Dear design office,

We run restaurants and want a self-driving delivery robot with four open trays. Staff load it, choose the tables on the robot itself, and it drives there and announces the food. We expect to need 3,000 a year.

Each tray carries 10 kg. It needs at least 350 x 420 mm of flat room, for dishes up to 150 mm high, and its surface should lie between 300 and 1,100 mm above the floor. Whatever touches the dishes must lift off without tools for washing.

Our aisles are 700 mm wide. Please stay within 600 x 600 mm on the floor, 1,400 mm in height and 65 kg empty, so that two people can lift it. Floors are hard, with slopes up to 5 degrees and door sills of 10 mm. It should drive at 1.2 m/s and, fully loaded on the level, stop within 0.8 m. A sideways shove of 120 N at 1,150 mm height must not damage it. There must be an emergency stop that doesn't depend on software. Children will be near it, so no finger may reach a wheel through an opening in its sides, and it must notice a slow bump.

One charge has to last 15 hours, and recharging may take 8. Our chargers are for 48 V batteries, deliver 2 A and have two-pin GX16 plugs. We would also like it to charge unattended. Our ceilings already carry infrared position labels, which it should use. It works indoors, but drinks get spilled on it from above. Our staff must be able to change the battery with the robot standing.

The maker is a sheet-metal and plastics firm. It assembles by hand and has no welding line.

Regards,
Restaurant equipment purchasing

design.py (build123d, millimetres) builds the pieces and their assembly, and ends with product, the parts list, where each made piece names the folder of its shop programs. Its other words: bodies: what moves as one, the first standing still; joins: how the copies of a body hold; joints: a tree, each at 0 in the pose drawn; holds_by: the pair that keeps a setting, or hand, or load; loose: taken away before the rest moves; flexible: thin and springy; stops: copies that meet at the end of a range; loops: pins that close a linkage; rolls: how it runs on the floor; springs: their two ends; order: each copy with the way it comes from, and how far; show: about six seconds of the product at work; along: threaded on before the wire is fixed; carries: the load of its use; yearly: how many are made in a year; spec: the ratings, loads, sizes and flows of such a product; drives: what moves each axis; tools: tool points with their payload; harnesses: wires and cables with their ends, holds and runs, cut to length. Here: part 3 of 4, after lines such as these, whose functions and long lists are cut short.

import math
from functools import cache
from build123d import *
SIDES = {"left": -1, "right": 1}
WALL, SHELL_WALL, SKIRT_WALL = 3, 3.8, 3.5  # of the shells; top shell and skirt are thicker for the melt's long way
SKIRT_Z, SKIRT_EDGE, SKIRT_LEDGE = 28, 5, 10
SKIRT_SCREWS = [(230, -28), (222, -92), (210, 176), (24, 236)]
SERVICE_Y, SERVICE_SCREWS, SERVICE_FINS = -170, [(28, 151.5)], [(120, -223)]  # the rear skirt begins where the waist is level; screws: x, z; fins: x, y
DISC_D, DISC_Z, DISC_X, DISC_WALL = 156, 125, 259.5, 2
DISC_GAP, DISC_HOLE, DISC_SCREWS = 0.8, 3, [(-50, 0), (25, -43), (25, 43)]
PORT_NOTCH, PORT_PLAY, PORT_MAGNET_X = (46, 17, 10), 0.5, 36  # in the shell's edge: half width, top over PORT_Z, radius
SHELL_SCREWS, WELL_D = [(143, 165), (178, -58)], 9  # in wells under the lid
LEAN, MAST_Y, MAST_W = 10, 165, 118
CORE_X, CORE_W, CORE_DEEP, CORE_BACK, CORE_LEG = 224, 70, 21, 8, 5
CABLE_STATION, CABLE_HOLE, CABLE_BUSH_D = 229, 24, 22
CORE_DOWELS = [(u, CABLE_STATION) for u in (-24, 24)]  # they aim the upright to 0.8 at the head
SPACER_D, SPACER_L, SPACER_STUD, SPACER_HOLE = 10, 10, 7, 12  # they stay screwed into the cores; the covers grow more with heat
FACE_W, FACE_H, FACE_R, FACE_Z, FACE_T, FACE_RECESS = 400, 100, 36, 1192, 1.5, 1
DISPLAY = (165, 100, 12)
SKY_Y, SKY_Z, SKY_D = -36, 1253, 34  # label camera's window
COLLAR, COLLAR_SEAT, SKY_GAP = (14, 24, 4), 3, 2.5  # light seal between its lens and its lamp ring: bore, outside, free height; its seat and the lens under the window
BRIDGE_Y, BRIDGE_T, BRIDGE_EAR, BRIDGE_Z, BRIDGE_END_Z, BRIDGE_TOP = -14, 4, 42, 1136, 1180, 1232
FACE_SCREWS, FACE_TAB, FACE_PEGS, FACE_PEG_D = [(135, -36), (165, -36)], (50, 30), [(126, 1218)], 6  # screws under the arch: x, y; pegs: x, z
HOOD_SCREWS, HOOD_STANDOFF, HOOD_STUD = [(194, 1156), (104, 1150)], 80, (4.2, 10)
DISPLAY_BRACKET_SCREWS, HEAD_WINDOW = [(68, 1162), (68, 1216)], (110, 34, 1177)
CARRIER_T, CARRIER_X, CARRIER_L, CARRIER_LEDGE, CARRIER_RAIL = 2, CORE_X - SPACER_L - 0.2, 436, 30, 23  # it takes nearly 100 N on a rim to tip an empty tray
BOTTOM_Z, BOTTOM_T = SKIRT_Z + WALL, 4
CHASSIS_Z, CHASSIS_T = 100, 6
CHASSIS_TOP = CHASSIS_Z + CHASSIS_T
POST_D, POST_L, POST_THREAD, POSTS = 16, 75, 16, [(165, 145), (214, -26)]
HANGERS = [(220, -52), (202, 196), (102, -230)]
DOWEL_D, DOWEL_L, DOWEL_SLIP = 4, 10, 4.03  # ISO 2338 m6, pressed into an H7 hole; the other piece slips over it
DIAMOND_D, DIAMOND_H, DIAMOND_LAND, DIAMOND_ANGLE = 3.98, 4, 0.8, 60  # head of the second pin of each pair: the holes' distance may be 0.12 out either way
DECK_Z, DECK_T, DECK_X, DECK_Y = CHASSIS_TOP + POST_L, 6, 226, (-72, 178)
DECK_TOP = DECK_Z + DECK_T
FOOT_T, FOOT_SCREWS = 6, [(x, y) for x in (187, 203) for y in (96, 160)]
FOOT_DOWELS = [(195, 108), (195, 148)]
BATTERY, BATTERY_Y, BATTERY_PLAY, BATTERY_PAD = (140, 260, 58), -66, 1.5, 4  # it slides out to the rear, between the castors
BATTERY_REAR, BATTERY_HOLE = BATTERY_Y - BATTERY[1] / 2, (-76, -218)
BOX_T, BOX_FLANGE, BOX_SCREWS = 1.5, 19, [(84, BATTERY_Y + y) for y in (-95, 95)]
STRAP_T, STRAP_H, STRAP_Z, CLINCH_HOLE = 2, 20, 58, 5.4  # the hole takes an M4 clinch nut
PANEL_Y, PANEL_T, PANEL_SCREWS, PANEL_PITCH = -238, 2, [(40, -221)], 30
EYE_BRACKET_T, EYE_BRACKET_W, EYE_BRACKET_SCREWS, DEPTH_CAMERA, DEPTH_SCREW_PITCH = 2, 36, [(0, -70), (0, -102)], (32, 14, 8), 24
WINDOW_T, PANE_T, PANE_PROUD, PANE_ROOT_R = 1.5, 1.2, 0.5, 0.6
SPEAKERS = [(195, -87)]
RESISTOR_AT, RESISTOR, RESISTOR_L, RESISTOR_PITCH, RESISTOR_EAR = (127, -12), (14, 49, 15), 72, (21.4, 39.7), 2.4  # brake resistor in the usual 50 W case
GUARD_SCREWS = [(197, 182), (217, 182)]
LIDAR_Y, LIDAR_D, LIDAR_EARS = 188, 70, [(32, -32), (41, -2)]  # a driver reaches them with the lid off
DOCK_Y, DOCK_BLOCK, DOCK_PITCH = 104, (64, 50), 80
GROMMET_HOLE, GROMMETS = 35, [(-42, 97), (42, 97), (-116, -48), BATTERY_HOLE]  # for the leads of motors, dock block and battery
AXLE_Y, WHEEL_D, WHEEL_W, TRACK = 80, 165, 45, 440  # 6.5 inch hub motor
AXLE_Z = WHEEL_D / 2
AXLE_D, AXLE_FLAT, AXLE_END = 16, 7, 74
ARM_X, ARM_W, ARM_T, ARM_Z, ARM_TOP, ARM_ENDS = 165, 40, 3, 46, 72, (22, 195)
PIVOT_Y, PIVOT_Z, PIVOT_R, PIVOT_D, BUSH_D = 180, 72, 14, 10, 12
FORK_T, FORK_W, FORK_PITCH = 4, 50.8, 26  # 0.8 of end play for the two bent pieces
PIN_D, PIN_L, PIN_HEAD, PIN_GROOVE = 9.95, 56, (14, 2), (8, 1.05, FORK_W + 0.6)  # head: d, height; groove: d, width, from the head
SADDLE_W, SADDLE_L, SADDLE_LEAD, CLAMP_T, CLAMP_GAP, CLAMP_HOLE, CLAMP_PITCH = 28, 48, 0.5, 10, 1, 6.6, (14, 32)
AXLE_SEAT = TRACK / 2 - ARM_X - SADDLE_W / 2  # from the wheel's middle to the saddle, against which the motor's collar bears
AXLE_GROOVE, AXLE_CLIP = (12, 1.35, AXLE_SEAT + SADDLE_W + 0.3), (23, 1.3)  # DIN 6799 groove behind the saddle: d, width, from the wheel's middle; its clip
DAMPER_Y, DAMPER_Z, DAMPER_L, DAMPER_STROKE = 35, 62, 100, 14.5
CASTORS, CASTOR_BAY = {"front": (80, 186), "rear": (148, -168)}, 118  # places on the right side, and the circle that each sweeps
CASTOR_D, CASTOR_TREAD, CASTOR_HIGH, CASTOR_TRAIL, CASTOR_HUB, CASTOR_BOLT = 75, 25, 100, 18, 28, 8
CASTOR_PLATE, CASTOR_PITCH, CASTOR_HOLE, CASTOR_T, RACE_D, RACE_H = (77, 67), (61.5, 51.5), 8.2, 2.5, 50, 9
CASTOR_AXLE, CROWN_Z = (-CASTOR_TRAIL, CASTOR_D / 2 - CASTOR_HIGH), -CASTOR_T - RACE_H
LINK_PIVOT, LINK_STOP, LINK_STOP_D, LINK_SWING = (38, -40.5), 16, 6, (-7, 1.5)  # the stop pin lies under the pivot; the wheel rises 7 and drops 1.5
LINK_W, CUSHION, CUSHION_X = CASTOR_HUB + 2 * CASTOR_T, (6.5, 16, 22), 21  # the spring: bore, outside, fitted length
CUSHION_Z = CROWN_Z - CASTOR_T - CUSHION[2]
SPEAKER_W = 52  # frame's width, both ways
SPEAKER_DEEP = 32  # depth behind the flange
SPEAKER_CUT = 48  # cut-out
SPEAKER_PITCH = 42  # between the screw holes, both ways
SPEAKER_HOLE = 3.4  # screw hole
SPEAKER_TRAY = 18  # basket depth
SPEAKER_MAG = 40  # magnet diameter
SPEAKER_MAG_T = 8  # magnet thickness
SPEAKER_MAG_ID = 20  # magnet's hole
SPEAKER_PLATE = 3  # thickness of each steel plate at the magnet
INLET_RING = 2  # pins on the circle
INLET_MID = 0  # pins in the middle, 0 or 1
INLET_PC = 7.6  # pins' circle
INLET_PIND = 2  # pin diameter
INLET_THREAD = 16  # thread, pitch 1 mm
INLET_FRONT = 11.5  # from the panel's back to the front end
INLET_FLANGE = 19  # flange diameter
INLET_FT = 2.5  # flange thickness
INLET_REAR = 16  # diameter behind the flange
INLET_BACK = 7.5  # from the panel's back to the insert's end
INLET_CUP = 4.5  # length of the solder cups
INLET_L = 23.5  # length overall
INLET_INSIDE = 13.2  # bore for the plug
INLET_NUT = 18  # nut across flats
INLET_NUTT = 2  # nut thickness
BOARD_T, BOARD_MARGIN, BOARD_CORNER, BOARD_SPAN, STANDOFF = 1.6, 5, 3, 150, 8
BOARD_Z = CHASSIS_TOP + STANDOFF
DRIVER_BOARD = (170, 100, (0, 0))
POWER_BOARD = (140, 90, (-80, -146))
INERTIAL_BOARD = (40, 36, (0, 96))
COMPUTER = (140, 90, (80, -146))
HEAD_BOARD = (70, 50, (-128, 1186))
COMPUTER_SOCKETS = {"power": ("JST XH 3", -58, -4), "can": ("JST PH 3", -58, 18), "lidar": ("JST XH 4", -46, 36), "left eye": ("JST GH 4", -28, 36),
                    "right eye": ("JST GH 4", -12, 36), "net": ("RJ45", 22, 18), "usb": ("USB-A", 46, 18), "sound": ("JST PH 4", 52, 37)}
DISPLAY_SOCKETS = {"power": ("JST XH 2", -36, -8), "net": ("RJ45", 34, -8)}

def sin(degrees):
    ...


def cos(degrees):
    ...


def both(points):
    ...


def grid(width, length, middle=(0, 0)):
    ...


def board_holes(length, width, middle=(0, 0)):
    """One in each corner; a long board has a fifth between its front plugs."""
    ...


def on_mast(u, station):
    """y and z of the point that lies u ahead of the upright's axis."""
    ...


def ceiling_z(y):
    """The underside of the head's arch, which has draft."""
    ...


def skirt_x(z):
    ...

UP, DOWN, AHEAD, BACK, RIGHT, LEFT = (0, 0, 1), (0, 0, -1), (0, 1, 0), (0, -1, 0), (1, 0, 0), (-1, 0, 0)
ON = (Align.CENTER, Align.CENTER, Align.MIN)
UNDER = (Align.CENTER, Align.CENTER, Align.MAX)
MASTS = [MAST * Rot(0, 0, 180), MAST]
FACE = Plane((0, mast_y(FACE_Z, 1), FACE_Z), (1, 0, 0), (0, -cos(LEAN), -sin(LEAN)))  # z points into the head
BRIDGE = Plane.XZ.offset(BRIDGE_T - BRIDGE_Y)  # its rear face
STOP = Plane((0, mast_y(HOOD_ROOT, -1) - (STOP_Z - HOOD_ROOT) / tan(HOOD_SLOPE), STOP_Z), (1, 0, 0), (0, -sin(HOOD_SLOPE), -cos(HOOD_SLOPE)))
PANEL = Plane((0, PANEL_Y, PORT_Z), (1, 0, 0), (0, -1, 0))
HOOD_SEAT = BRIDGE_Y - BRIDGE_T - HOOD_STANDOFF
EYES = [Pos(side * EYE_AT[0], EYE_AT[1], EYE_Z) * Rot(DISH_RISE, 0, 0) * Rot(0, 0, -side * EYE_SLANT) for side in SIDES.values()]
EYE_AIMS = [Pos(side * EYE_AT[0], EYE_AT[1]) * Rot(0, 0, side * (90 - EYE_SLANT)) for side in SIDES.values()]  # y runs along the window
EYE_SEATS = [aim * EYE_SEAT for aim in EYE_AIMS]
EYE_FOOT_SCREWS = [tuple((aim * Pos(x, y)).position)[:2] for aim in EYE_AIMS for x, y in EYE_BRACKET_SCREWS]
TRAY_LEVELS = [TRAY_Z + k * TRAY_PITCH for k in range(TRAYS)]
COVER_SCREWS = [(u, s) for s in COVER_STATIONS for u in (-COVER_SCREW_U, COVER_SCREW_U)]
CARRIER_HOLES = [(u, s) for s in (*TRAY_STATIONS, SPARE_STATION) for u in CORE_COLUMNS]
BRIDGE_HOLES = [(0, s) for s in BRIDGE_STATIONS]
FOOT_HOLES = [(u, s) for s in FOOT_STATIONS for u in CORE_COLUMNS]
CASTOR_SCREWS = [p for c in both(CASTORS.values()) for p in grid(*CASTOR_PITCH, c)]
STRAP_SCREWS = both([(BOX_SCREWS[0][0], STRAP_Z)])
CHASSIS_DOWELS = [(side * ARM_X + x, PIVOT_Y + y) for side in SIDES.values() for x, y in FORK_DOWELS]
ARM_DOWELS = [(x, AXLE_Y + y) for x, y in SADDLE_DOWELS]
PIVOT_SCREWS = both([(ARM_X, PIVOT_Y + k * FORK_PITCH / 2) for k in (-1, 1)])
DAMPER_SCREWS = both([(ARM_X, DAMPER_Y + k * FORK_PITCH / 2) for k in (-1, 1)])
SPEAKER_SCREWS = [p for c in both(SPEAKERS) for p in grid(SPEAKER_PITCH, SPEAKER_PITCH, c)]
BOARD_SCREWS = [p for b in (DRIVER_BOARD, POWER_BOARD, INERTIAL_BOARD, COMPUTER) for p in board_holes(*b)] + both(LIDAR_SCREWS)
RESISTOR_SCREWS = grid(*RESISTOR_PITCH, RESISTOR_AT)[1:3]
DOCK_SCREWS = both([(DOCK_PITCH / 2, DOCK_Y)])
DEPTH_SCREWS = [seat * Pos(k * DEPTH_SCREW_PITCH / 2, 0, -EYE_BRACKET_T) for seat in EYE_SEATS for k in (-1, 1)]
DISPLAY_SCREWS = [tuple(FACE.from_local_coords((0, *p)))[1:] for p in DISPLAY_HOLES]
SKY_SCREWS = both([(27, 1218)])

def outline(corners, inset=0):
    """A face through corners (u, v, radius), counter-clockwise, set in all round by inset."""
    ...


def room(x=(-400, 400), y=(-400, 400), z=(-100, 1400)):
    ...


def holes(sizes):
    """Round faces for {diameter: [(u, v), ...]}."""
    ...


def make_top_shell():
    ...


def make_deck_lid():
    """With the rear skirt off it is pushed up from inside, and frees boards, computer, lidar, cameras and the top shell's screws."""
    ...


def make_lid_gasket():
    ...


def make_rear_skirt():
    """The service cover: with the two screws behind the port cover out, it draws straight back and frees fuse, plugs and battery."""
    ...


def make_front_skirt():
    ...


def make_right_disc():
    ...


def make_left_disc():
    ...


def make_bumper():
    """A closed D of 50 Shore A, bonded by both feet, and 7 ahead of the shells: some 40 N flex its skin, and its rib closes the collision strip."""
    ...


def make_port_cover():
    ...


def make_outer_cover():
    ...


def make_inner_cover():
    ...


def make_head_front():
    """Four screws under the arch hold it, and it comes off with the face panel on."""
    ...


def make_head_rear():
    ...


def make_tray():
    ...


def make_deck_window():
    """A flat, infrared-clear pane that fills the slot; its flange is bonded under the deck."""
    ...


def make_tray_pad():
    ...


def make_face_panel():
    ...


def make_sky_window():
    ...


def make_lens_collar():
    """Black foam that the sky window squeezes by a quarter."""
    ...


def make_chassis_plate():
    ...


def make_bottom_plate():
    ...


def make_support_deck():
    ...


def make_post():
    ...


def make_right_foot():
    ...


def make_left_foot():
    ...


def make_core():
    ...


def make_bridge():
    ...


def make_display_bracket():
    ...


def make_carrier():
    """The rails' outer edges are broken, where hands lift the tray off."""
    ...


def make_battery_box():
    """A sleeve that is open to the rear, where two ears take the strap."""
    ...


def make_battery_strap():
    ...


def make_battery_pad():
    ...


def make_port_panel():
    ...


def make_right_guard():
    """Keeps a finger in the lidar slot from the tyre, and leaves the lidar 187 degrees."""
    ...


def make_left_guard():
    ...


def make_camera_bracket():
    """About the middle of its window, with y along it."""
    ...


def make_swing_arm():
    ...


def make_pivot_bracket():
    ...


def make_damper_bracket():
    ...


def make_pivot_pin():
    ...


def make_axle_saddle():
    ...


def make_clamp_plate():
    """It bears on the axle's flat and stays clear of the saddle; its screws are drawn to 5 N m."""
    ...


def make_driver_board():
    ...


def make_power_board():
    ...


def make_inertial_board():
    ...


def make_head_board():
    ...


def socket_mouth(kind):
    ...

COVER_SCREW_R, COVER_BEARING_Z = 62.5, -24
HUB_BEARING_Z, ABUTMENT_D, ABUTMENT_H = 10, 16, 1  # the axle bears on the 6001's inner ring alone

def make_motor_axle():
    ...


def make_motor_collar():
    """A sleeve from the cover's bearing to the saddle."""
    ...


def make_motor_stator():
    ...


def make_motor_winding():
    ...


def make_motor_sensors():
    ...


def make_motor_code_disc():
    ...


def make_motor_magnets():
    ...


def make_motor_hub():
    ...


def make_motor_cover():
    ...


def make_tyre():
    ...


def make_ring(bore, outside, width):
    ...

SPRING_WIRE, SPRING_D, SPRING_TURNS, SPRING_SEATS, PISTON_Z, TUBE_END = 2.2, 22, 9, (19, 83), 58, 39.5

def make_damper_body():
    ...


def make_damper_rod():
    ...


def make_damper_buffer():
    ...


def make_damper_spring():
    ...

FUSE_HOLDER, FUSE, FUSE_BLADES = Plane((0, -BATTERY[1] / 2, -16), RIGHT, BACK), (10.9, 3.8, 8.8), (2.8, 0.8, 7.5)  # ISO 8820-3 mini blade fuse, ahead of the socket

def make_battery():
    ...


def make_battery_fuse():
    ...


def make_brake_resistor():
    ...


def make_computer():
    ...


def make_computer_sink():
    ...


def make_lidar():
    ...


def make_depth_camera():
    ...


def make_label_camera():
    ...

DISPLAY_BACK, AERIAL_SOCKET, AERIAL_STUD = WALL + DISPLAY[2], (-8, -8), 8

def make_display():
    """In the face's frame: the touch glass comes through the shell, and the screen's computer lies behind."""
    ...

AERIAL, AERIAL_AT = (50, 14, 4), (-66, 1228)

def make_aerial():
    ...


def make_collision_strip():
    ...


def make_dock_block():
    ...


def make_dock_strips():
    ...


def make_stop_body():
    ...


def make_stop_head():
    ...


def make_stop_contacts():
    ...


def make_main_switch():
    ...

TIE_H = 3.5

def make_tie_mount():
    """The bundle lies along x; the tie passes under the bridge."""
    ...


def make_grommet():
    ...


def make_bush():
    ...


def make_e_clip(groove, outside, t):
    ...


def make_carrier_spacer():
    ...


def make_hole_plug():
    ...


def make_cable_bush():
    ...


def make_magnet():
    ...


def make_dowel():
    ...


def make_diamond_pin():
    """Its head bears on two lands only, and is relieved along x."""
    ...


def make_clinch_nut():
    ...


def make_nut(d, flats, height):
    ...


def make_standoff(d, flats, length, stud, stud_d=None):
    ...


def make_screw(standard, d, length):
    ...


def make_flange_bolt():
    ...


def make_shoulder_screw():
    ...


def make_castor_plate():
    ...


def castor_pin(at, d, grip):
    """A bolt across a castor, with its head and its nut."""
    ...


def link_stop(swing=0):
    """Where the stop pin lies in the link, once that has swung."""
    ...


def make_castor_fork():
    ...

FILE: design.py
def make_castor_link():
    """Two cheeks, joined by the spring's seat."""
    (x, z), seat, front = CASTOR_AXLE, CUSHION_X - CUSHION[1] / 2, LINK_PIVOT[0] + 9
    with BuildPart() as link:
        with BuildSketch(Plane.XZ):
            add(outline([(x - 10, z - 10, 8), (front, link_stop()[1] - 9, 8), (front, LINK_PIVOT[1] + 9, 8), (seat - 4, CUSHION_Z + 1, 4), (x - 10, z + 7, 8)]))
        extrude(amount=LINK_W / 2, both=True)
        add(room(y=(-CASTOR_HUB / 2, CASTOR_HUB / 2)), mode=Mode.SUBTRACT)
        with Locations((CUSHION_X, 0, CUSHION_Z)):
            Box(CUSHION[1], LINK_W, CASTOR_T, align=UNDER)
            Cylinder(CUSHION[0] / 2 - 0.25, 3, align=ON)
        with BuildSketch(Plane.XZ):
            add(holes({CASTOR_BOLT + 0.1: [LINK_PIVOT]}))
            SlotArc(Edge.make_three_point_arc(link_stop(LINK_SWING[0]), link_stop(), link_stop(LINK_SWING[1])), LINK_STOP_D + 0.1)
        extrude(amount=LINK_W, both=True, mode=Mode.SUBTRACT)
        add(castor_pin(CASTOR_AXLE, CASTOR_BOLT, LINK_W))
    return link.part


def make_castor_wheel():
    hub = Location((CASTOR_AXLE[0], 0, CASTOR_AXLE[1]), (90, 0, 0))
    with BuildPart() as wheel:
        with Locations(hub):
            Cylinder(CASTOR_D / 2, CASTOR_TREAD)
        fillet(wheel.edges().filter_by(GeomType.CIRCLE), 0.16 * CASTOR_TREAD)
        with Locations(*[hub * Pos(0, 0, side * CASTOR_TREAD / 2) for side in SIDES.values()]):
            Cylinder(0.38 * CASTOR_D, 0.06 * CASTOR_TREAD, mode=Mode.SUBTRACT)  # the rim lies in from the tread
            Cylinder(0.33 * CASTOR_D, 0.6 * CASTOR_TREAD, mode=Mode.SUBTRACT)
        with Locations(hub):
            Cylinder(0.9 * CASTOR_BOLT + 2, CASTOR_HUB - 0.4)
            Cylinder(CASTOR_BOLT / 2 + 0.1, 2 * CASTOR_HUB, mode=Mode.SUBTRACT)
    return wheel.part


def make_speaker_frame():
    a, b = SPEAKER_CUT / 2 - 1.5, min(SPEAKER_MAG / 2 + 3, SPEAKER_CUT / 2 - 2)
    with BuildPart() as frame:
        with BuildSketch(Plane.XZ):  # 0.8 mm sheet, pressed to a bowl
            with BuildLine():
                Polyline((0, -SPEAKER_TRAY), (b, -SPEAKER_TRAY), (a + 0.9, 0), (a + 0.9, 0.8), (a, 0.8), (b - 0.9, -SPEAKER_TRAY + 0.8), (0, -SPEAKER_TRAY + 0.8), close=True)
            make_face()
        revolve(axis=Axis.Z)
        with PolarLocations((a + b) / 2, 4):
            with Locations((0, 0, -SPEAKER_TRAY * 0.48)):
                Box(12, SPEAKER_CUT * 0.42, SPEAKER_TRAY * 0.5, mode=Mode.SUBTRACT)  # windows behind the cone
        with BuildSketch():
            with BuildSketch(mode=Mode.PRIVATE) as rounds:
                Circle(SPEAKER_W / 2)
                with GridLocations(SPEAKER_PITCH, SPEAKER_PITCH, 2, 2):
                    Circle(SPEAKER_HOLE)
            make_hull(rounds.sketch.edges())
            Circle(a, mode=Mode.SUBTRACT)
            with GridLocations(SPEAKER_PITCH, SPEAKER_PITCH, 2, 2):
                Circle(SPEAKER_HOLE / 2, mode=Mode.SUBTRACT)
        extrude(amount=0.8)
        with Locations((0, 0, -SPEAKER_TRAY), (0, 0, -SPEAKER_TRAY - SPEAKER_PLATE - SPEAKER_MAG_T)):
            Cylinder(SPEAKER_MAG / 2 - 1, SPEAKER_PLATE, align=(Align.CENTER, Align.CENTER, Align.MAX))
        with Locations((0, 0, -SPEAKER_TRAY)):
            Cylinder(SPEAKER_MAG_ID / 2 - 2, SPEAKER_DEEP - SPEAKER_TRAY, align=(Align.CENTER, Align.CENTER, Align.MAX))  # the pole
    return frame.part


def make_speaker_magnet():
    with BuildPart() as magnet:
        with Locations((0, 0, -SPEAKER_TRAY - SPEAKER_PLATE)):
            Cylinder(SPEAKER_MAG / 2, SPEAKER_MAG_T, align=(Align.CENTER, Align.CENTER, Align.MAX))
            Cylinder(SPEAKER_MAG_ID / 2, SPEAKER_MAG_T, align=(Align.CENTER, Align.CENTER, Align.MAX), mode=Mode.SUBTRACT)
        chamfer(magnet.edges().filter_by(GeomType.CIRCLE), 0.5)
    return magnet.part


def make_speaker_cone():
    a, c, low, roll = SPEAKER_CUT / 2 - 1.5, SPEAKER_MAG_ID / 2 - 1.4, -SPEAKER_TRAY + 2.5, 0.08 * SPEAKER_W
    with BuildPart() as cone:
        with BuildSketch(Plane.XZ):  # edge, half-round roll, cone and dust cap: one curve drawn twice, 0.4 mm apart
            with BuildLine():
                for z in (0.8, 1.2):
                    Line((a + 1.5, z), (a - 0.5, z))
                    ThreePointArc((a - 0.5, z), (a - 0.5 - roll / 2, z + 0.35 * roll), (a - 0.5 - roll, z))
                    Line((a - 0.5 - roll, z), (c, low + z))
                    ThreePointArc((c, low + z), (c / 2, low + z + 0.26 * c), (0, low + z + 0.35 * c))
                Line((a + 1.5, 0.8), (a + 1.5, 1.2))
                Line((0, low + 0.35 * c + 0.8), (0, low + 0.35 * c + 1.2))
            make_face()
        revolve(axis=Axis.Z)
        with BuildSketch(Plane.XY.offset(0.8)):  # the card ring that holds the edge down
            Circle(SPEAKER_W / 2 - 0.5)
            Circle(a + 0.5, mode=Mode.SUBTRACT)
            with GridLocations(SPEAKER_PITCH, SPEAKER_PITCH, 2, 2):
                Circle(SPEAKER_HOLE, mode=Mode.SUBTRACT)
        extrude(amount=1.2)
    return cone.part


def make_speaker_terminals():
    inner = SPEAKER_MAG / 2 - 0.9
    long = min(SPEAKER_CUT / 2 - 0.8, SPEAKER_MAG / 2 + 8) - inner  # so that the tags pass the cut-out
    with BuildPart() as terminals:
        with Locations((0, -inner, -SPEAKER_TRAY)):
            Box(10, 2.8, 1, align=(Align.CENTER, Align.MAX, Align.MAX))  # fibre board under the bowl's floor
        with Locations((-3, -inner, -SPEAKER_TRAY - 1), (3, -inner, -SPEAKER_TRAY - 1)):
            Box(2.4, long, 0.5, align=(Align.CENTER, Align.MAX, Align.MAX))
    return terminals.part


def make_inlet_shell():
    with BuildPart() as shell:
        with BuildSketch(Plane.XY.offset(-INLET_BACK)):
            Circle(INLET_REAR / 2)
        extrude(amount=INLET_BACK)
        with BuildSketch(Plane.XY.offset(-INLET_FT)):
            Circle(INLET_FLANGE / 2)
        extrude(amount=INLET_FT)
        with BuildSketch():
            Circle(INLET_THREAD / 2)
        extrude(amount=INLET_FRONT)
        chamfer(shell.faces().sort_by(Axis.Z)[-1].edges(), 0.4)
        Cylinder(INLET_INSIDE / 2, 3 * INLET_L, mode=Mode.SUBTRACT)
        with Locations((0, INLET_INSIDE / 2, 0)):  # the slot for the plug's key
            Box(2.2, 1.2, INLET_FRONT + 1, align=(Align.CENTER, Align.CENTER, Align.MIN), mode=Mode.SUBTRACT)
    return shell.part


def make_inlet_insert():
    with BuildPart() as insert:
        with Locations((0, 0, -INLET_BACK)):
            Cylinder(INLET_INSIDE / 2 - 0.03, INLET_BACK + 1, align=(Align.CENTER, Align.CENTER, Align.MIN))
        with PolarLocations(INLET_PC / 2, INLET_RING, start_angle=90 + 180 / INLET_RING):
            Cylinder(INLET_PIND / 2 + 0.03, 3 * INLET_L, mode=Mode.SUBTRACT)
        if INLET_MID:
            Cylinder(INLET_PIND / 2 + 0.03, 3 * INLET_L, mode=Mode.SUBTRACT)
    return insert.part


def make_inlet_pins():
    with BuildPart() as pins:
        with BuildSketch(Plane.XY.offset(-INLET_BACK - INLET_CUP)) as ends:
            with PolarLocations(INLET_PC / 2, INLET_RING, start_angle=90 + 180 / INLET_RING):
                Circle(INLET_PIND / 2)
            if INLET_MID:
                Circle(INLET_PIND / 2)
        extrude(amount=INLET_L - 2)
        chamfer(pins.faces().group_by(Axis.Z)[-1].edges(), 0.2 * INLET_PIND)
        with BuildSketch(Plane.XY.offset(-INLET_BACK - INLET_CUP)):  # hollow ends for the solder
            with PolarLocations(INLET_PC / 2, INLET_RING, start_angle=90 + 180 / INLET_RING):
                Circle(0.32 * INLET_PIND)
            if INLET_MID:
                Circle(0.32 * INLET_PIND)
        extrude(amount=INLET_CUP - 0.5, mode=Mode.SUBTRACT)
    return pins.part


def make_inlet_nut():
    with BuildPart() as nut:
        with BuildSketch(Plane.XY.offset(2)):
            RegularPolygon(INLET_NUT / 2, 6, major_radius=False)
            Circle(INLET_THREAD / 2 + 0.04, mode=Mode.SUBTRACT)
        extrude(amount=INLET_NUTT)
    return nut.part


# ---------------------------------------------------------------- where the copies stand

WAYS = list(SIDES.values())
MAST_UP = (0, -sin(LEAN), cos(LEAN))
HERE = [Location()]


def facing(point, way, x_way=None):
    return Plane(origin=point, x_dir=x_way, z_dir=way).location


def standing(points, z, way=UP):
    return [facing((x, y, z), way) for x, y in points]


def on_wall(points, y, way):
    return [facing((x, y, z), way) for x, z in points]


def on_masts(points, x):
    """Facing inward, on the left upright and then the right."""
    return [mast * facing((x, u, s), LEFT) for mast in MASTS for u, s in points]


def on_arms(offset, y, z, out=1):
    """On the left drive module and then the right, offset outward from the arm's middle."""
    return [facing((way * (ARM_X + offset), y, z), (way * out, 0, 0), UP) for way in WAYS]


WHEELS = on_arms(TRACK / 2 - ARM_X, AXLE_Y, AXLE_Z)
DAMPERS = [Pos(way * ARM_X, DAMPER_Y, DAMPER_Z) for way in WAYS]

SWIVELS = [Pos(x, y, CASTOR_HIGH) * Rot(0, 0, 90) for x, y in both(CASTORS.values())]
CASTOR_PARTS = ("Castor plate", "Castor fork", "Castor link", "Castor spring", "Castor wheel")
SPEAKER_PARTS = ("Speaker frame", "Speaker magnet", "Speaker cone", "Speaker terminals")
INLET_PARTS = ("Inlet shell", "Inlet insert", "Inlet pins")
PIN_PAIRS = {  # from the pressed end to the tip: a round dowel, then a diamond pin that is pressed in with its relief toward it
    "Pivot": standing(CHASSIS_DOWELS, CHASSIS_TOP, DOWN),
    "Saddle": standing(both([(ARM_X + x, y) for x, y in ARM_DOWELS]), ARM_Z + DOWEL_L, DOWN),
    "Foot": standing(both(FOOT_DOWELS), DECK_Z),
    "Core": on_masts(CORE_DOWELS, CORE_X + DOWEL_L - DIAMOND_H),
}
CORE_TIES = (279, 566, 853, 1140)  # stations
TIES = {  # seat, normal, and the way of the bundle
    "left motor": ((-74, 94, CHASSIS_Z), DOWN, RIGHT), "right motor": ((74, 94, CHASSIS_Z), DOWN, LEFT),
    "left deck rear": ((-122, -45, DECK_TOP), UP, AHEAD), "left deck front": ((-148, 106, DECK_TOP), UP, (-sin(45), cos(45), 0)),
    "right deck rear": ((124, -31, DECK_TOP), UP, AHEAD), "right deck front": ((148, 106, DECK_TOP), UP, (sin(45), cos(45), 0)),
    "eyes": ((0, 145, DECK_Z), DOWN, AHEAD), "sensors front": ((96, 95, CHASSIS_TOP), UP, AHEAD), "sensors rear": ((100, -45, CHASSIS_TOP), UP, AHEAD),
    "sound right": ((20, -88, CHASSIS_TOP), UP, RIGHT), "sound left": ((-125, -86, CHASSIS_TOP), UP, RIGHT), "bumper": ((0, 150, CHASSIS_Z), DOWN, AHEAD),
    "dock front": ((-82, 102, BOTTOM_Z + BOTTOM_T), UP, (-cos(30), -sin(30), 0)), "dock rear": ((GROMMETS[2][0], -10, BOTTOM_Z + BOTTOM_T), UP, BACK),
    **{f"bridge {where}": ((x, BRIDGE_Y - BRIDGE_T, 1190), BACK, RIGHT) for where, x in (("left", -185), ("middle", 85), ("right", 180))},
    "battery": ((-38, PANEL_Y + PANEL_T, 132), AHEAD, UP),
    "hood": (tuple(STOP.from_local_coords((-105, 0, -WALL))), tuple(-STOP.z_dir), tuple((STOP.x_dir + STOP.y_dir).normalized())),
    **{f"{side} core {k}": ((way * (CORE_X + CORE_BACK), *on_mast(0, s)), (way, 0, 0), MAST_UP) for side, way in SIDES.items() for k, s in enumerate(CORE_TIES, 1)},
}

PLACES = {
    "Chassis plate": [Pos(0, 0, CHASSIS_Z)],
    "Grommet": standing(GROMMETS, CHASSIS_Z),
    "Bottom plate": [Pos(0, 0, BOTTOM_Z)],
    "Support deck": [Pos(0, 0, DECK_Z)],
    "Post": standing(both(POSTS), CHASSIS_TOP),
    "Post screw": standing(both(POSTS), CHASSIS_Z, DOWN),
    "Deck screw": standing(both(POSTS), DECK_TOP),
    "Hanger": standing(both(HANGERS), CHASSIS_Z, DOWN),
    "Hanger screw": standing(both(HANGERS), BOTTOM_Z, DOWN),
    **{f"{name} dowel": pins[::2] for name, pins in PIN_PAIRS.items()},
    **{f"{name} diamond pin": [facing(pin.position, Plane(pin).z_dir, dowel.position - pin.position) for dowel, pin in zip(pins[::2], pins[1::2])] for name, pins in PIN_PAIRS.items()},
    "Foot screw": standing(both(FOOT_SCREWS), DECK_TOP + FOOT_T),
    "Upright core": [mast * Pos(CORE_X, 0, 0) for mast in MASTS],
    "Core screw": on_masts(FOOT_HOLES, CORE_X - FOOT_T),
    "Cable bush": on_masts([(0, CABLE_STATION)], CORE_X - FOOT_T),
    "Guard screw": standing(both(GUARD_SCREWS), CHASSIS_TOP + BOX_T),
    "Bridge screw": on_masts(BRIDGE_HOLES, CORE_X - BRIDGE_T),
    **dict.fromkeys(("Motor axle", "Motor stator", "Motor winding", "Motor sensor board", "Motor code disc", "Motor magnet ring", "Motor hub", "Motor cover", "Tyre"), WHEELS),
    **dict.fromkeys(("Cover bearing inner ring", "Cover bearing outer ring"), [wheel * Pos(0, 0, COVER_BEARING_Z) for wheel in WHEELS]),
    "Motor collar": [wheel * Pos(0, 0, -AXLE_SEAT) for wheel in WHEELS],
    "Axle clip": [wheel * Pos(0, 0, -sum(AXLE_GROOVE[1:])) * Rot(0, 0, 180) for wheel in WHEELS],
    **dict.fromkeys(("Hub bearing inner ring", "Hub bearing outer ring"), [wheel * Pos(0, 0, HUB_BEARING_Z) for wheel in WHEELS]),
    "Motor cover screw": [wheel * Rot(0, 0, 60 * k) * facing((COVER_SCREW_R, 0, -21), DOWN) for wheel in WHEELS for k in range(6)],
    "Swing arm": [Pos(way * ARM_X, 0, 0) for way in WAYS],
    "Axle saddle": [Pos(way * ARM_X, AXLE_Y, AXLE_Z) for way in WAYS],
    "Clamp plate": [Pos(way * ARM_X, AXLE_Y, AXLE_Z + AXLE_FLAT) for way in WAYS],
    "Clamp screw": standing(both(grid(*CLAMP_PITCH, (ARM_X, AXLE_Y))), ARM_Z, DOWN),
    "Pivot bracket": [Pos(way * ARM_X, PIVOT_Y, CHASSIS_Z) for way in WAYS],
    "Pivot bracket screw": standing(PIVOT_SCREWS, CHASSIS_Z - FORK_T, DOWN),
    "Pivot bush": [facing((way * ARM_X + k * ARM_W / 2, PIVOT_Y, PIVOT_Z), (k, 0, 0)) for way in WAYS for k in WAYS],
    "Pivot pin": on_arms(-FORK_W / 2, PIVOT_Y, PIVOT_Z, -1),
    "Pivot clip": on_arms(PIN_GROOVE[2] + PIN_GROOVE[1] - FORK_W / 2, PIVOT_Y, PIVOT_Z, -1),
    "Damper body": DAMPERS,
    "Damper rod": DAMPERS,
    "Damper buffer": [damper * Pos(0, 0, SPRING_SEATS[0] + 2) for damper in DAMPERS],
    "Damper spring": [damper * Pos(0, 0, SPRING_SEATS[0]) for damper in DAMPERS],
    "Damper bracket": [Pos(way * ARM_X, DAMPER_Y, DECK_Z) for way in WAYS],
    "Damper bracket screw": standing(DAMPER_SCREWS, DECK_Z - ARM_T, DOWN),
    "Lower eye screw": on_arms(-ARM_W / 2, DAMPER_Y, DAMPER_Z),
    "Lower eye nut": on_arms(-ARM_W / 2, DAMPER_Y, DAMPER_Z, -1),
    "Upper eye screw": on_arms(-ARM_W / 2, DAMPER_Y, DAMPER_Z + DAMPER_L),
    "Upper eye nut": on_arms(-ARM_W / 2, DAMPER_Y, DAMPER_Z + DAMPER_L, -1),
    "Castor plate": [Pos(x, y, CASTOR_HIGH) for x, y in both(CASTORS.values())],
    **dict.fromkeys(("Castor fork", "Castor link", "Castor wheel"), SWIVELS),
    "Castor spring": [swivel * Pos(CUSHION_X, 0, CUSHION_Z) for swivel in SWIVELS],
    "Castor screw": standing(CASTOR_SCREWS, CHASSIS_Z - CASTOR_T, DOWN),
    "Battery": [Pos(0, BATTERY_Y, CHASSIS_Z - BATTERY_PLAY)],
    "Battery fuse": [Pos(0, BATTERY_Y, CHASSIS_Z - BATTERY_PLAY) * FUSE_HOLDER.location],
    "Battery pad": [facing((0, BATTERY_REAR + BATTERY[1] + BATTERY_PAD, STRAP_Z), BACK, RIGHT)],
    "Strap nut": on_wall(STRAP_SCREWS, BATTERY_REAR + BOX_T, AHEAD),
    "Strap screw": on_wall(STRAP_SCREWS, BATTERY_REAR - STRAP_T, BACK),
    "Service nut": on_wall(both(SERVICE_SCREWS), PANEL_Y + PANEL_T, AHEAD),
    "Service screw": on_wall(both(SERVICE_SCREWS), PANEL_Y - WALL, BACK),
    "Brake resistor": [Pos(*RESISTOR_AT, CHASSIS_TOP)],
    "Resistor screw": standing(RESISTOR_SCREWS, CHASSIS_TOP + RESISTOR_EAR),
    "Battery box screw": standing(both(BOX_SCREWS), CHASSIS_Z - BOX_T, DOWN),
    "Driver board": [Pos(*DRIVER_BOARD[2], BOARD_Z)],
    "Power board": [Pos(*POWER_BOARD[2], BOARD_Z)],
    "Inertial board": [Pos(*INERTIAL_BOARD[2], BOARD_Z)],
    **dict.fromkeys(("Computer", "Computer heat sink"), [Pos(*COMPUTER[2], BOARD_Z)]),
    "Lidar": [Pos(0, LIDAR_Y, BOARD_Z)],
    "Board standoff": standing(BOARD_SCREWS, CHASSIS_TOP),
    "Board screw": standing(BOARD_SCREWS, BOARD_Z + BOARD_T),
    **dict.fromkeys(SPEAKER_PARTS, [facing((x, y, CHASSIS_Z), DOWN, (0, math.copysign(1, x), 0)) for x, y in both(SPEAKERS)]),
    "Speaker screw": standing(SPEAKER_SCREWS, CHASSIS_Z - 0.8, DOWN),
    "Port panel screw": standing(both(PANEL_SCREWS), CHASSIS_TOP + PANEL_T),
    **dict.fromkeys((*INLET_PARTS, "Inlet nut"), [PANEL.location * Pos(-PANEL_PITCH / 2, 0, -PANEL_T)]),
    "Main switch": [PANEL.location * Pos(PANEL_PITCH / 2, 0, 0)],
    "Magnet": [PANEL.location * Pos(way * PORT_MAGNET_X, 0, 0) for way in WAYS],
    "Camera bracket": EYE_AIMS,
    "Camera bracket screw": standing(EYE_FOOT_SCREWS, DECK_TOP + EYE_BRACKET_T),
    "Depth camera": EYE_SEATS,
    "Depth camera screw": [at * Rot(180, 0, 0) for at in DEPTH_SCREWS],
    "Deck window": [eye * Pos(0, 0, -SHELL_WALL - PANE_T) for eye in EYES],
    **dict.fromkeys(("Dock block", "Dock contacts"), [Pos(0, DOCK_Y, BOTTOM_Z + BOTTOM_T)]),
    "Dock screw": standing(DOCK_SCREWS, BOTTOM_Z + BOTTOM_T + 4),
    "Skirt screw": standing(both(SKIRT_SCREWS), SKIRT_Z, DOWN),
    "Disc screw": [facing((way * (skirt_x(DISC_Z + z) - SKIRT_WALL), AXLE_Y + y, DISC_Z + z), (-way, 0, 0)) for way in WAYS for y, z in DISC_SCREWS],
    "Top shell screw": standing(both(SHELL_SCREWS), DECK_TOP + WALL),
    "Inner cover": MASTS,
    "Outer cover": MASTS,
    "Cover screw": on_masts(COVER_SCREWS, CORE_X - 1),
    "Hole plug": on_masts(CARRIER_HOLES[-2:], CORE_X - SPACER_L),
    "Carrier spacer": on_masts(CARRIER_HOLES, CORE_X),
    "Carrier screw": on_masts(CARRIER_HOLES[:-2], CARRIER_X - CARRIER_T),
    "Tray carrier": [Pos(0, 0, z) for z in TRAY_LEVELS],
    "Tray": [Pos(0, 0, z) for z in TRAY_LEVELS],
    "Tray pad": [Pos(0, 0, z + WALL) for z in TRAY_LEVELS],
    "Display": [FACE.location],
    "Display screw": [facing((way * (DISPLAY[0] / 2 + BOX_T), y, z), (way, 0, 0)) for way in WAYS for y, z in DISPLAY_SCREWS],
    "Display bracket screw": on_wall(both(DISPLAY_BRACKET_SCREWS), BRIDGE_Y + BOX_T, AHEAD),
    "Label camera screw": on_wall(SKY_SCREWS, BRIDGE_Y - BRIDGE_T - 3, BACK),
    "Head board": [BRIDGE.location * Pos(*HEAD_BOARD[2], STANDOFF)],
    "Head board standoff": on_wall(board_holes(*HEAD_BOARD), BRIDGE_Y - BRIDGE_T, BACK),
    "Head board screw": on_wall(board_holes(*HEAD_BOARD), BRIDGE_Y - BRIDGE_T - STANDOFF - BOARD_T, BACK),
    "Aerial": [BRIDGE.location * Pos(*AERIAL_AT, 0)],
    "Hood standoff": on_wall(both(HOOD_SCREWS), HOOD_SEAT, AHEAD),
    "Hood screw": on_wall(both(HOOD_SCREWS), BRIDGE_Y, AHEAD),
    "Face screw": standing(both(FACE_SCREWS), ceiling_z(FACE_SCREWS[0][1]), DOWN),
    "Face panel": [FACE.location * Pos(0, 0, FACE_RECESS - FACE_T)],
    "Sky window": [Pos(0, SKY_Y, SKY_Z)],
    "Lens collar": [Pos(0, SKY_Y, SKY_Z - COLLAR_SEAT)],
    **dict.fromkeys(("Stop button body", "Stop button head", "Stop button contacts"), [STOP.location]),
    "Stop button nut": [STOP.location * Pos(0, 0, -WALL - 4)],
    "Tie mount": [facing(*tie) for tie in TIES.values()],
}


def placed(name, piece):
    """The copies of a piece; one that has no place listed is drawn where it stands."""
    return [at * piece for at in PLACES.get(name, HERE)]


if __name__ == "__main__":
    assembly = Compound(children=[
        *placed("Top shell", make_top_shell()),  # Top shell
        *placed("Deck lid", make_deck_lid()),  # Deck lid
        *placed("Lid gasket", make_lid_gasket()),  # Lid gasket
        *placed("Rear skirt", make_rear_skirt()),  # Rear skirt
        *placed("Front skirt", make_front_skirt()),  # Front skirt
        *placed("Left wheel disc", make_left_disc()),  # Left wheel disc
        *placed("Right wheel disc", make_right_disc()),  # Right wheel disc
        *placed("Port cover", make_port_cover()),  # Port cover
        *placed("Bumper", make_bumper()),  # Bumper
        *placed("Inner cover", make_inner_cover()),  # Inner cover
        *placed("Outer cover", make_outer_cover()),  # Outer cover
        *placed("Head front shell", make_head_front()),  # Head front shell
        *placed("Head rear shell", make_head_rear()),  # Head rear shell
        *placed("Face panel", make_face_panel()),  # Face panel
        *placed("Deck window", make_deck_window()),  # Deck window
        *placed("Sky window", make_sky_window()),  # Sky window
        *placed("Lens collar", make_lens_collar()),  # Lens collar
        *placed("Tray", make_tray()),  # Tray
        *placed("Tray pad", make_tray_pad()),  # Tray pad
        *placed("Tray carrier", make_carrier()),  # Tray carrier
        *placed("Chassis plate", make_chassis_plate()),  # Chassis plate
        *placed("Bottom plate", make_bottom_plate()),  # Bottom plate
        *placed("Support deck", make_support_deck()),  # Support deck
        *placed("Post", make_post()),  # Post
        *placed("Left foot bracket", make_left_foot()),  # Left foot bracket
        *placed("Right foot bracket", make_right_foot()),  # Right foot bracket
        *placed("Upright core", make_core()),  # Upright core
        *placed("Head bridge", make_bridge()),  # Head bridge
        *placed("Display bracket", make_display_bracket()),  # Display bracket
        *placed("Battery box", make_battery_box()),  # Battery box
        *placed("Battery strap", make_battery_strap()),  # Battery strap
        *placed("Battery pad", make_battery_pad()),  # Battery pad
        *placed("Port panel", make_port_panel()),  # Port panel
        *placed("Camera bracket", make_camera_bracket()),  # Camera bracket
        *placed("Left wheel guard", make_left_guard()),  # Left wheel guard
        *placed("Right wheel guard", make_right_guard()),  # Right wheel guard
        *placed("Swing arm", make_swing_arm()),  # Swing arm
        *placed("Pivot bracket", make_pivot_bracket()),  # Pivot bracket
        *placed("Damper bracket", make_damper_bracket()),  # Damper bracket
        *placed("Pivot pin", make_pivot_pin()),  # Pivot pin
        *placed("Axle saddle", make_axle_saddle()),  # Axle saddle
        *placed("Clamp plate", make_clamp_plate()),  # Clamp plate
        *placed("Driver board", make_driver_board()),  # Driver board
        *placed("Power board", make_power_board()),  # Power board
        *placed("Inertial board", make_inertial_board()),  # Inertial board
        *placed("Head board", make_head_board()),  # Head board
        *placed("Motor axle", make_motor_axle()),  # Motor axle
        *placed("Motor collar", make_motor_collar()),  # Motor collar
        *placed("Motor stator", make_motor_stator()),  # Motor stator
        *placed("Motor winding", make_motor_winding()),  # Motor winding
        *placed("Motor sensor board", make_motor_sensors()),  # Motor sensor board
        *placed("Motor code disc", make_motor_code_disc()),  # Motor code disc
        *placed("Motor magnet ring", make_motor_magnets()),  # Motor magnet ring
        *placed("Motor hub", make_motor_hub()),  # Motor hub
        *placed("Motor cover", make_motor_cover()),  # Motor cover
        *placed("Tyre", make_tyre()),  # Tyre
        *placed("Cover bearing inner ring", make_ring(17, 22.8, 10)),  # Cover bearing inner ring
        *placed("Cover bearing outer ring", make_ring(22.9, 35, 10)),  # Cover bearing outer ring
        *placed("Hub bearing inner ring", make_ring(12, 17.1, 8)),  # Hub bearing inner ring
        *placed("Hub bearing outer ring", make_ring(17.2, 28, 8)),  # Hub bearing outer ring
        *placed("Motor cover screw", make_screw("ISO7045", 3, 10)),  # Motor cover screw
        *placed("Damper body", make_damper_body()),  # Damper body
        *placed("Damper rod", make_damper_rod()),  # Damper rod
        *placed("Damper buffer", make_damper_buffer()),  # Damper buffer
        *placed("Damper spring", make_damper_spring()),  # Damper spring
        *placed("Castor plate", make_castor_plate()),  # Castor plate
        *placed("Castor fork", make_castor_fork()),  # Castor fork
        *placed("Castor link", make_castor_link()),  # Castor link
        *placed("Castor spring", make_ring(*CUSHION)),  # Castor spring
        *placed("Castor wheel", make_castor_wheel()),  # Castor wheel
        *placed("Battery", make_battery()),  # Battery
        *placed("Battery fuse", make_battery_fuse()),  # Battery fuse
        *placed("Brake resistor", make_brake_resistor()),  # Brake resistor
        *placed("Computer", make_computer()),  # Computer
        *placed("Computer heat sink", make_computer_sink()),  # Computer heat sink
        *placed("Lidar", make_lidar()),  # Lidar
        *placed("Depth camera", make_depth_camera()),  # Depth camera
        *placed("Label camera", make_label_camera()),  # Label camera
        *placed("Display", make_display()),  # Display
        *placed("Aerial", make_aerial()),  # Aerial
        *placed("Collision strip", make_collision_strip()),  # Collision strip
        *placed("Dock block", make_dock_block()),  # Dock block
        *placed("Dock contacts", make_dock_strips()),  # Dock contacts
        *placed("Speaker frame", make_speaker_frame()),  # Speaker frame
        *placed("Speaker magnet", make_speaker_magnet()),  # Speaker magnet
        *placed("Speaker cone", make_speaker_cone()),  # Speaker cone
        *placed("Speaker terminals", make_speaker_terminals()),  # Speaker terminals
        *placed("Stop button body", make_stop_body()),  # Stop button body
        *placed("Stop button head", make_stop_head()),  # Stop button head
        *placed("Stop button nut", make_nut(16, 19, 4)),  # Stop button nut
        *placed("Stop button contacts", make_stop_contacts()),  # Stop button contacts
        *placed("Inlet shell", make_inlet_shell()),  # Inlet shell
        *placed("Inlet insert", make_inlet_insert()),  # Inlet insert
        *placed("Inlet pins", make_inlet_pins()),  # Inlet pins
        *placed("Inlet nut", make_inlet_nut()),  # Inlet nut
        *placed("Main switch", make_main_switch()),  # Main switch
        *placed("Grommet", make_grommet()),  # Grommet
        *placed("Tie mount", make_tie_mount()),  # Tie mount
        *placed("Hole plug", make_hole_plug()),  # Hole plug
        *placed("Cable bush", make_cable_bush()),  # Cable bush
        *placed("Pivot bush", make_bush()),  # Pivot bush
        *placed("Carrier spacer", make_carrier_spacer()),  # Carrier spacer
        *placed("Hanger", make_standoff(6, 10, 65, 10)),  # Hanger
        *placed("Board standoff", make_standoff(3, 5.5, STANDOFF, 6)),  # Board standoff
        *placed("Head board standoff", make_standoff(3, 5.5, STANDOFF, 6)),  # Head board standoff
        *placed("Hood standoff", make_standoff(4, 7, HOOD_STANDOFF, HOOD_STUD[1], HOOD_STUD[0])),  # Hood standoff
        *placed("Lower eye screw", make_shoulder_screw()),  # Lower eye screw
        *placed("Upper eye screw", make_shoulder_screw()),  # Upper eye screw
        *placed("Lower eye nut", make_nut(6, 10, 7)),  # Lower eye nut
        *placed("Upper eye nut", make_nut(6, 10, 7)),  # Upper eye nut
        *placed("Pivot clip", make_e_clip(PIN_GROOVE[0], 16, 1)),  # Pivot clip
        *placed("Axle clip", make_e_clip(AXLE_GROOVE[0], *AXLE_CLIP)),  # Axle clip
        *placed("Magnet", make_magnet()),  # Magnet
        *placed("Pivot dowel", make_dowel()),  # Pivot dowel
        *placed("Saddle dowel", make_dowel()),  # Saddle dowel
        *placed("Foot dowel", make_dowel()),  # Foot dowel
        *placed("Core dowel", make_dowel()),  # Core dowel
        *placed("Pivot diamond pin", make_diamond_pin()),  # Pivot diamond pin
        *placed("Saddle diamond pin", make_diamond_pin()),  # Saddle diamond pin
        *placed("Foot diamond pin", make_diamond_pin()),  # Foot diamond pin
        *placed("Core diamond pin", make_diamond_pin()),  # Core diamond pin
        *placed("Strap nut", make_clinch_nut()),  # Strap nut
        *placed("Service nut", make_clinch_nut()),  # Service nut
        *placed("Post screw", make_screw("ISO7380", 6, 20)),  # Post screw
        *placed("Deck screw", make_screw("ISO7380", 6, 16)),  # Deck screw
        *placed("Hanger screw", make_screw("ISO7380", 6, 12)),  # Hanger screw
        *placed("Foot screw", make_screw("ISO7380", 6, 12)),  # Foot screw
        *placed("Core screw", make_screw("ISO7380", 6, 14)),  # Core screw
        *placed("Bridge screw", make_screw("ISO7380", 5, 12)),  # Bridge screw
        *placed("Clamp screw", make_screw("ISO4762", 6, 50)),  # Clamp screw
        *placed("Pivot bracket screw", make_screw("ISO7380", 6, 10)),  # Pivot bracket screw
        *placed("Damper bracket screw", make_screw("ISO7380", 6, 10)),  # Damper bracket screw
        *placed("Castor screw", make_flange_bolt()),  # Castor screw
        *placed("Strap screw", make_screw("ISO7045", 4, 8)),  # Strap screw
        *placed("Service screw", make_screw("ISO7045", 4, 8)),  # Service screw
        *placed("Resistor screw", make_screw("ISO7045", 3, 8)),  # Resistor screw
        *placed("Guard screw", make_screw("ISO7045", 4, 8)),  # Guard screw
        *placed("Battery box screw", make_screw("ISO7380", 5, 8)),  # Battery box screw
        *placed("Board screw", make_screw("ISO7045", 3, 6)),  # Board screw
        *placed("Speaker screw", make_screw("ISO7045", 3, 6)),  # Speaker screw
        *placed("Port panel screw", make_screw("ISO7045", 4, 8)),  # Port panel screw
        *placed("Camera bracket screw", make_screw("ISO7045", 4, 8)),  # Camera bracket screw
        *placed("Depth camera screw", make_screw("ISO7045", 3, 6)),  # Depth camera screw
        *placed("Dock screw", make_screw("ISO7045", 4, 8)),  # Dock screw
        *placed("Skirt screw", make_screw("ISO7380", 4, 8)),  # Skirt screw
        *placed("Disc screw", make_screw("TAPPING", 2.5, 8)),  # Disc screw
        *placed("Top shell screw", make_screw("ISO7380", 4, 8)),  # Top shell screw
        *placed("Cover screw", make_screw("TAPPING", 3.5, 13)),  # Cover screw
        *placed("Carrier screw", make_screw("ISO7380", 5, 8)),  # Carrier screw
        *placed("Display screw", make_screw("ISO7045", 3, 6)),  # Display screw
        *placed("Display bracket screw", make_screw("ISO7380", 4, 6)),  # Display bracket screw
        *placed("Label camera screw", make_screw("ISO7045", 3, 8)),  # Label camera screw
        *placed("Head board screw", make_screw("ISO7045", 3, 6)),  # Head board screw
        *placed("Hood screw", make_screw("ISO7045", 4, 10)),  # Hood screw
        *placed("Face screw", make_screw("ISO7380", 4, 8)),  # Face screw
    ])


# ---------------------------------------------------------------- the product

WHITE, GREY, BLACK = "#f2f2f0 plastic", "#4b4e52 plastic", "black plastic"
STEEL, STRONG_STEEL, SHEET = "mild steel S235", "structural steel S355", "steel DC01"
HUB_MOTOR = "6.5 inch brushless hub servo motor 48 V 250 W, 5 N m, Hall sensors, 1024-line encoder, IP54"
DAMPER = "coil-over spring damper 100 eye to eye, stroke 29, 3 N/mm, spring 82 free"
CASTOR = "sprung swivel castor, top plate 77 x 67, 100 high, 75 x 25 polyurethane, 50 kg, 45 N/mm over 8.5 of travel"
PACK = "lithium battery pack 48 V 15 Ah, 13S5P, with protection board, thermistor and 15 A 58 V blade fuse, XT60 socket"
NAVIGATOR = "single-board computer 12 V 12 W with CAN, audio amplifier and heat sink"
DOCK = "charging contact block, 2 poles, 60 V 5 A"
STOP_BUTTON = "emergency stop button 16 mm, low 28 mm head, twist release, 2 NC"
LOUDSPEAKER = "full-range loudspeaker 52 x 52 x 32, 8 ohm, 5 W"
INLET = "GX aviation connector, 16 mm panel socket, 2 pins, 125 V, 7 A"
CORNERS = list(enumerate(zip((f"{side} {end}" for side in SIDES for end in CASTORS), SWIVELS), 1))
MOTOR_FIXED = ("Motor axle", "Motor collar", "Motor stator", "Motor winding", "Motor sensor board", "Cover bearing inner ring", "Hub bearing inner ring")
MOTOR_TURNING = ("Motor hub", "Motor magnet ring", "Motor code disc", "Motor cover", "Motor cover screw", "Tyre", "Cover bearing outer ring", "Hub bearing outer ring")


def made(folder, material, finish):
    return {"folder": folder, "material": material, "finish": finish}


def thread(d, pitch, start, end, male=False):
    return {"male": male, "d": d, "pitch": pitch, "from": start, "to": end}


def bought(name, material, finish, grams, *threads):
    return {"bought": name, "material": material, "finish": finish, "grams": grams} | ({"threads": threads} if threads else {})


def standoff(d, pitch, length, stud, grams):
    return bought(f"male-female hexagon standoff M{d} x {length} + {stud}, brass", "brass", "brass", grams,
                  thread(d, pitch, (0, 0, 0), (0, 0, -stud), True), thread(d, pitch, (0, 0, length), (0, 0, length - stud)))


SHOULDER_SCREW = bought("shoulder screw 8 x 40, M6, ISO 7379, 12.9", "alloy steel 12.9", "blackened steel", 23, thread(6, 1, (0, 0, -2.6), (0, 0, -11), True))
TAPPING_STANDOFF = bought(f"hexagon standoff M4 x {HOOD_STANDOFF} with self-tapping stud 4.2 x 10, steel", "steel", "zinc steel", 26,
                          thread(HOOD_STUD[0], -1.4, (0, 0, 0), (0, 0, -HOOD_STUD[1]), True), thread(4, 0.7, (0, 0, HOOD_STANDOFF), (0, 0, HOOD_STANDOFF - HOOD_STUD[1])))
DIAMOND_PIN = bought(f"diamond locating pin, press-fit shank {DOWEL_D} r6 x {DOWEL_L - DIAMOND_H}, head {DIAMOND_D} x {DIAMOND_H}, hardened and ground", "steel", "steel", 0.8)
FLANGE_BOLT = bought("hex flange bolt M6 x 10, class 8.8, zinc plated, DIN 6921", "steel, class 8.8", "zinc steel", 7.1, thread(6, 1, (0, 0, -2), (0, 0, -10), True))


def every(*names):
    return [f"{name}-{k + 1}" for name in names for k in range(len(PLACES.get(name, HERE)))]


def half(side, *names):
    """The copies on one side: those of the left are listed first."""
    return [copy for name in names for k, copy in enumerate(every(name)) if (2 * k < len(PLACES[name])) == (side == "left")]


def mount(tie):
    return f"Tie mount-{list(TIES).index(tie) + 1}"


def mounts(*words):
    return [mount(tie) for tie in TIES if any(word in tie for word in words)]


def put(copies, way, travel=40):
    return {"put": [copies] if isinstance(copies, str) else copies, "from": tuple(way), "travel": travel}


def back(way):
    return tuple(-v for v in way)


def in_castor(swivel, x, z):
    return tuple((swivel * Pos(x, 0, z)).position)


def castor(n):
    """Its screws come in beside the fork."""
    return [put([f"{part}-{n}" for part in CASTOR_PARTS], DOWN, 110), put(every("Castor screw")[4 * n - 4:4 * n], DOWN, 110)]


def drive_module(side, n, out):
    return [
        {"group": f"{side} saddle", "steps": [{"put": [f"Axle saddle-{n}"]}, put(half(side, "Saddle dowel", "Saddle diamond pin"), DOWN)]},
        {"group": f"{side} drive", "steps": [
            {"put": [f"Swing arm-{n}"]},
            put(f"Pivot bush-{2 * n - 1}", LEFT), put(f"Pivot bush-{2 * n}", RIGHT),
            put(half(side, "Damper body", "Damper rod", "Damper buffer", "Damper spring"), UP, 60),
            put(f"Lower eye screw-{n}", out, 60), put(f"Lower eye nut-{n}", back(out)),
            put(f"@{side} saddle", UP, 60),
            put(half(side, *MOTOR_FIXED, *MOTOR_TURNING), UP, 150), put(f"Axle clip-{n}", UP, 30),
            put(f"Clamp plate-{n}", UP), put(half(side, "Clamp screw"), DOWN, 60)]},
        put(f"@{side} drive", DOWN, 200),
        put(f"Pivot pin-{n}", back(out), 70), put(f"Pivot clip-{n}", DOWN, 20),
    ]


RUN = 900
EACH_SIDE = [("left", 1, LEFT), ("right", 2, RIGHT)]
ORDER = [  # on a stand that leaves the underside free
    {"put": ["Chassis plate-1"]},
    put(every("Pivot dowel", "Pivot diamond pin"), DOWN), put(every("Pivot bracket"), DOWN), put(every("Pivot bracket screw"), DOWN),
    put(every("Grommet"), UP), put(every("Post"), UP), put(every("Post screw"), DOWN, 60),
    *[step for side, n, out in EACH_SIDE for step in drive_module(side, n, out)],
    *[step for n, _ in CORNERS for step in castor(n)],
    {"group": "battery box", "steps": [{"put": ["Battery box-1"]}, put(every("Strap nut"), AHEAD), put("Battery pad-1", BACK)]},
    put("@battery box", DOWN, 120), put(every("Battery box screw"), DOWN, 15),
    put(every("Battery", "Battery fuse"), BACK, 330), put("Battery strap-1", BACK, 70), put(every("Strap screw"), BACK, 70),
    *[put(half(side, *SPEAKER_PARTS), DOWN, 60) for side in SIDES], put(every("Speaker screw"), DOWN),
    put(every("Hanger") + mounts("bumper", "motor"), DOWN, 100),

    put(every("Board standoff", "Brake resistor") + mounts("sensors", "sound"), UP), put(every("Resistor screw"), UP),
    put(every("Driver board", "Power board", "Inertial board", "Lidar"), UP), put(every("Computer", "Computer heat sink"), UP),
    put(every("Board screw"), UP),
    {"group": "port panel", "steps": [{"put": ["Port panel-1"]}, put(every("Service nut") + mounts("battery"), AHEAD)]},
    put("@port panel", UP), put(every("Left wheel guard", "Right wheel guard"), UP), put(every("Port panel screw", "Guard screw"), UP),
    put(every(*INLET_PARTS), AHEAD), put("Inlet nut-1", BACK), put("Main switch-1", BACK),
    *[{"group": f"{side} camera", "steps": [{"put": [f"Camera bracket-{n}"]}, put(f"Depth camera-{n}", Plane(seat).z_dir), put(half(side, "Depth camera screw"), -Plane(seat).z_dir)]}
      for (side, n, _), seat in zip(EACH_SIDE, EYE_SEATS)],
    {"group": "deck", "steps": [
        {"put": ["Support deck-1"]}, put(every("Foot dowel", "Foot diamond pin"), UP),
        put(every("Damper bracket") + mounts("eyes"), DOWN), put(every("Damper bracket screw"), DOWN),
        put(every("Left foot bracket", "Right foot bracket") + mounts("deck"), UP), put(every("Foot screw"), UP)]},
    put("@deck", UP, 80), put(every("Deck screw"), UP),
    put("@left camera", UP), put("@right camera", UP), put(every("Camera bracket screw"), UP),
    *[step for side, n, out in EACH_SIDE for step in (
        put(f"Upper eye screw-{n}", out, 70), put(f"Upper eye nut-{n}", back(out), 20),
        {"group": f"{side} core", "steps": [{"put": [f"Upright core-{n}"]}, put(half(side, "Core dowel", "Core diamond pin"), back(out))]},
        put(f"@{side} core", out), put(half(side, "Core screw", "Cable bush"), back(out)), put(mounts(f"{side} core"), out))],
    {"group": "skirt", "steps": [
        {"put": ["Bottom plate-1"]},
        put(every("Dock block", "Dock contacts"), UP), put(every("Dock screw") + mounts("dock"), UP),
        put("Front skirt-1", DOWN, 250), put(every("Skirt screw"), DOWN),
        *[step for side, n, out in EACH_SIDE for step in (put(f"{side.title()} wheel disc-1", out), put(half(side, "Disc screw"), back(out)))],
        put("Collision strip-1", AHEAD, 160), put("Bumper-1", AHEAD, 170)]},
    put("@skirt", DOWN, 260), put(every("Hanger screw"), DOWN),
    {"group": "top shell", "steps": [{"put": ["Top shell-1"]}, put(every("Deck window"), DOWN), put("Lid gasket-1", UP)]},
    {"put": ["@top shell"], "path": [(0, 0, 40), tuple(1100 * v for v in MAST_UP)]},
    put(every("Top shell screw"), UP, 60),
    put("Rear skirt-1", BACK, 120), put(every("Service screw"), BACK, 50),
    {"group": "port cover", "steps": [{"put": ["Port cover-1"]}, put(every("Magnet"), AHEAD)]},
    put("@port cover", BACK),
    {"group": "bridge", "steps": [
        {"put": ["Head bridge-1"]},
        put("Display bracket-1", AHEAD), put(every("Display bracket screw"), AHEAD), put("Display-1", AHEAD, 60),
        *[put(half(side, "Display screw"), out) for side, n, out in EACH_SIDE],
        put(every("Head board standoff", "Label camera", "Aerial") + mounts("bridge"), BACK), put("Head board-1", BACK),
        put(every("Head board screw", "Label camera screw"), BACK)]},
    put("@bridge", UP, 120),
    *[put(half(side, "Bridge screw"), back(out), 20) for side, n, out in EACH_SIDE],
    {"group": "hood", "steps": [
        {"put": ["Head rear shell-1"]},
        put(every("Hood standoff") + mounts("hood"), AHEAD),
        put(every("Stop button body", "Stop button head"), STOP.z_dir), put("Stop button nut-1", -STOP.z_dir, 12), put("Stop button contacts-1", -STOP.z_dir, 8)]},
    put("@hood", BACK, 150), put(every("Hood screw"), AHEAD),
    put("Head front shell-1", AHEAD, 250), put(every("Face screw"), DOWN), put("Face panel-1", -FACE.z_dir), put("Lens collar-1", UP), put("Sky window-1", UP),
    *[step for side, n, out in EACH_SIDE for step in (
        put(half(side, "Carrier spacer"), back(out)), put(f"Inner cover-{n}", back(out)), put(half(side, "Hole plug"), back(out)),
        put(f"Outer cover-{n}", out), put(half(side, "Cover screw"), back(out)))],
    {"put": every("Tray carrier"), "path": [(0, 0, 30), (0, -550, 0)]},
    *[put(half(side, "Carrier screw"), back(out)) for side, n, out in EACH_SIDE],
    {"put": every("Tray"), "path": [(0, 0, 30), (0, -550, 0)]},
    {"put": every("Tray pad"), "path": [(0, 0, 35), (0, -550, 0)]},
    {"put": ["Deck lid-1"], "path": [(0, 0, 60), (0, -550, 0)]},
]


def on_board(board, ref, **more):
    return {"board": f"{board} board-1", "ref": ref, **more}


def plugged(unit, kind, seat, **more):
    """A plug in a bought unit's socket; seat is where the socket stands on the unit."""
    mouth = Plane(PLACES.get(unit.rsplit("-")[0], HERE)[int(unit.rsplit("-")[1]) - 1] * seat).offset(socket_mouth(kind))
    return {"on": unit, "by": kind, "at": tuple(mouth.origin), "out": tuple(mouth.z_dir), "row": tuple(mouth.x_dir), **more}


def in_computer(name, **more):
    kind, x, y = COMPUTER_SOCKETS[name]
    return plugged("Computer-1", kind, Pos(x, y, BOARD_T), **more)


def in_display(name, **more):
    kind, x, y = DISPLAY_SOCKETS[name]
    return plugged("Display-1", kind, Pos(x, y, DISPLAY_BACK), **more)


def tied(d, *names, **more):
    """Holds for a bundle d across, on the tie mounts named."""
    return {name: {"tie": mount(name), "at": tuple(Vector(TIES[name][0]) + Vector(TIES[name][1]) * (TIE_H + d / 2 + 0.2)), "along": TIES[name][2], **more} for name in names}


def cores(a, b, size, *wires):
    """Pin 1 to pin 1 and so on, for (net, colour, amps)."""
    return [[net, f"{a}.{k}", f"{b}.{k}", f"{size} {colour}", amps] for k, (net, colour, amps) in enumerate(wires, 1)]


def jumper(name, after, a, b, way, wires, **cover):
    return {"name": name, "after": after, "ends": {"a": a, "b": b}, "runs": [{"via": ["a", *way, "b"], **cover}], "wires": wires}
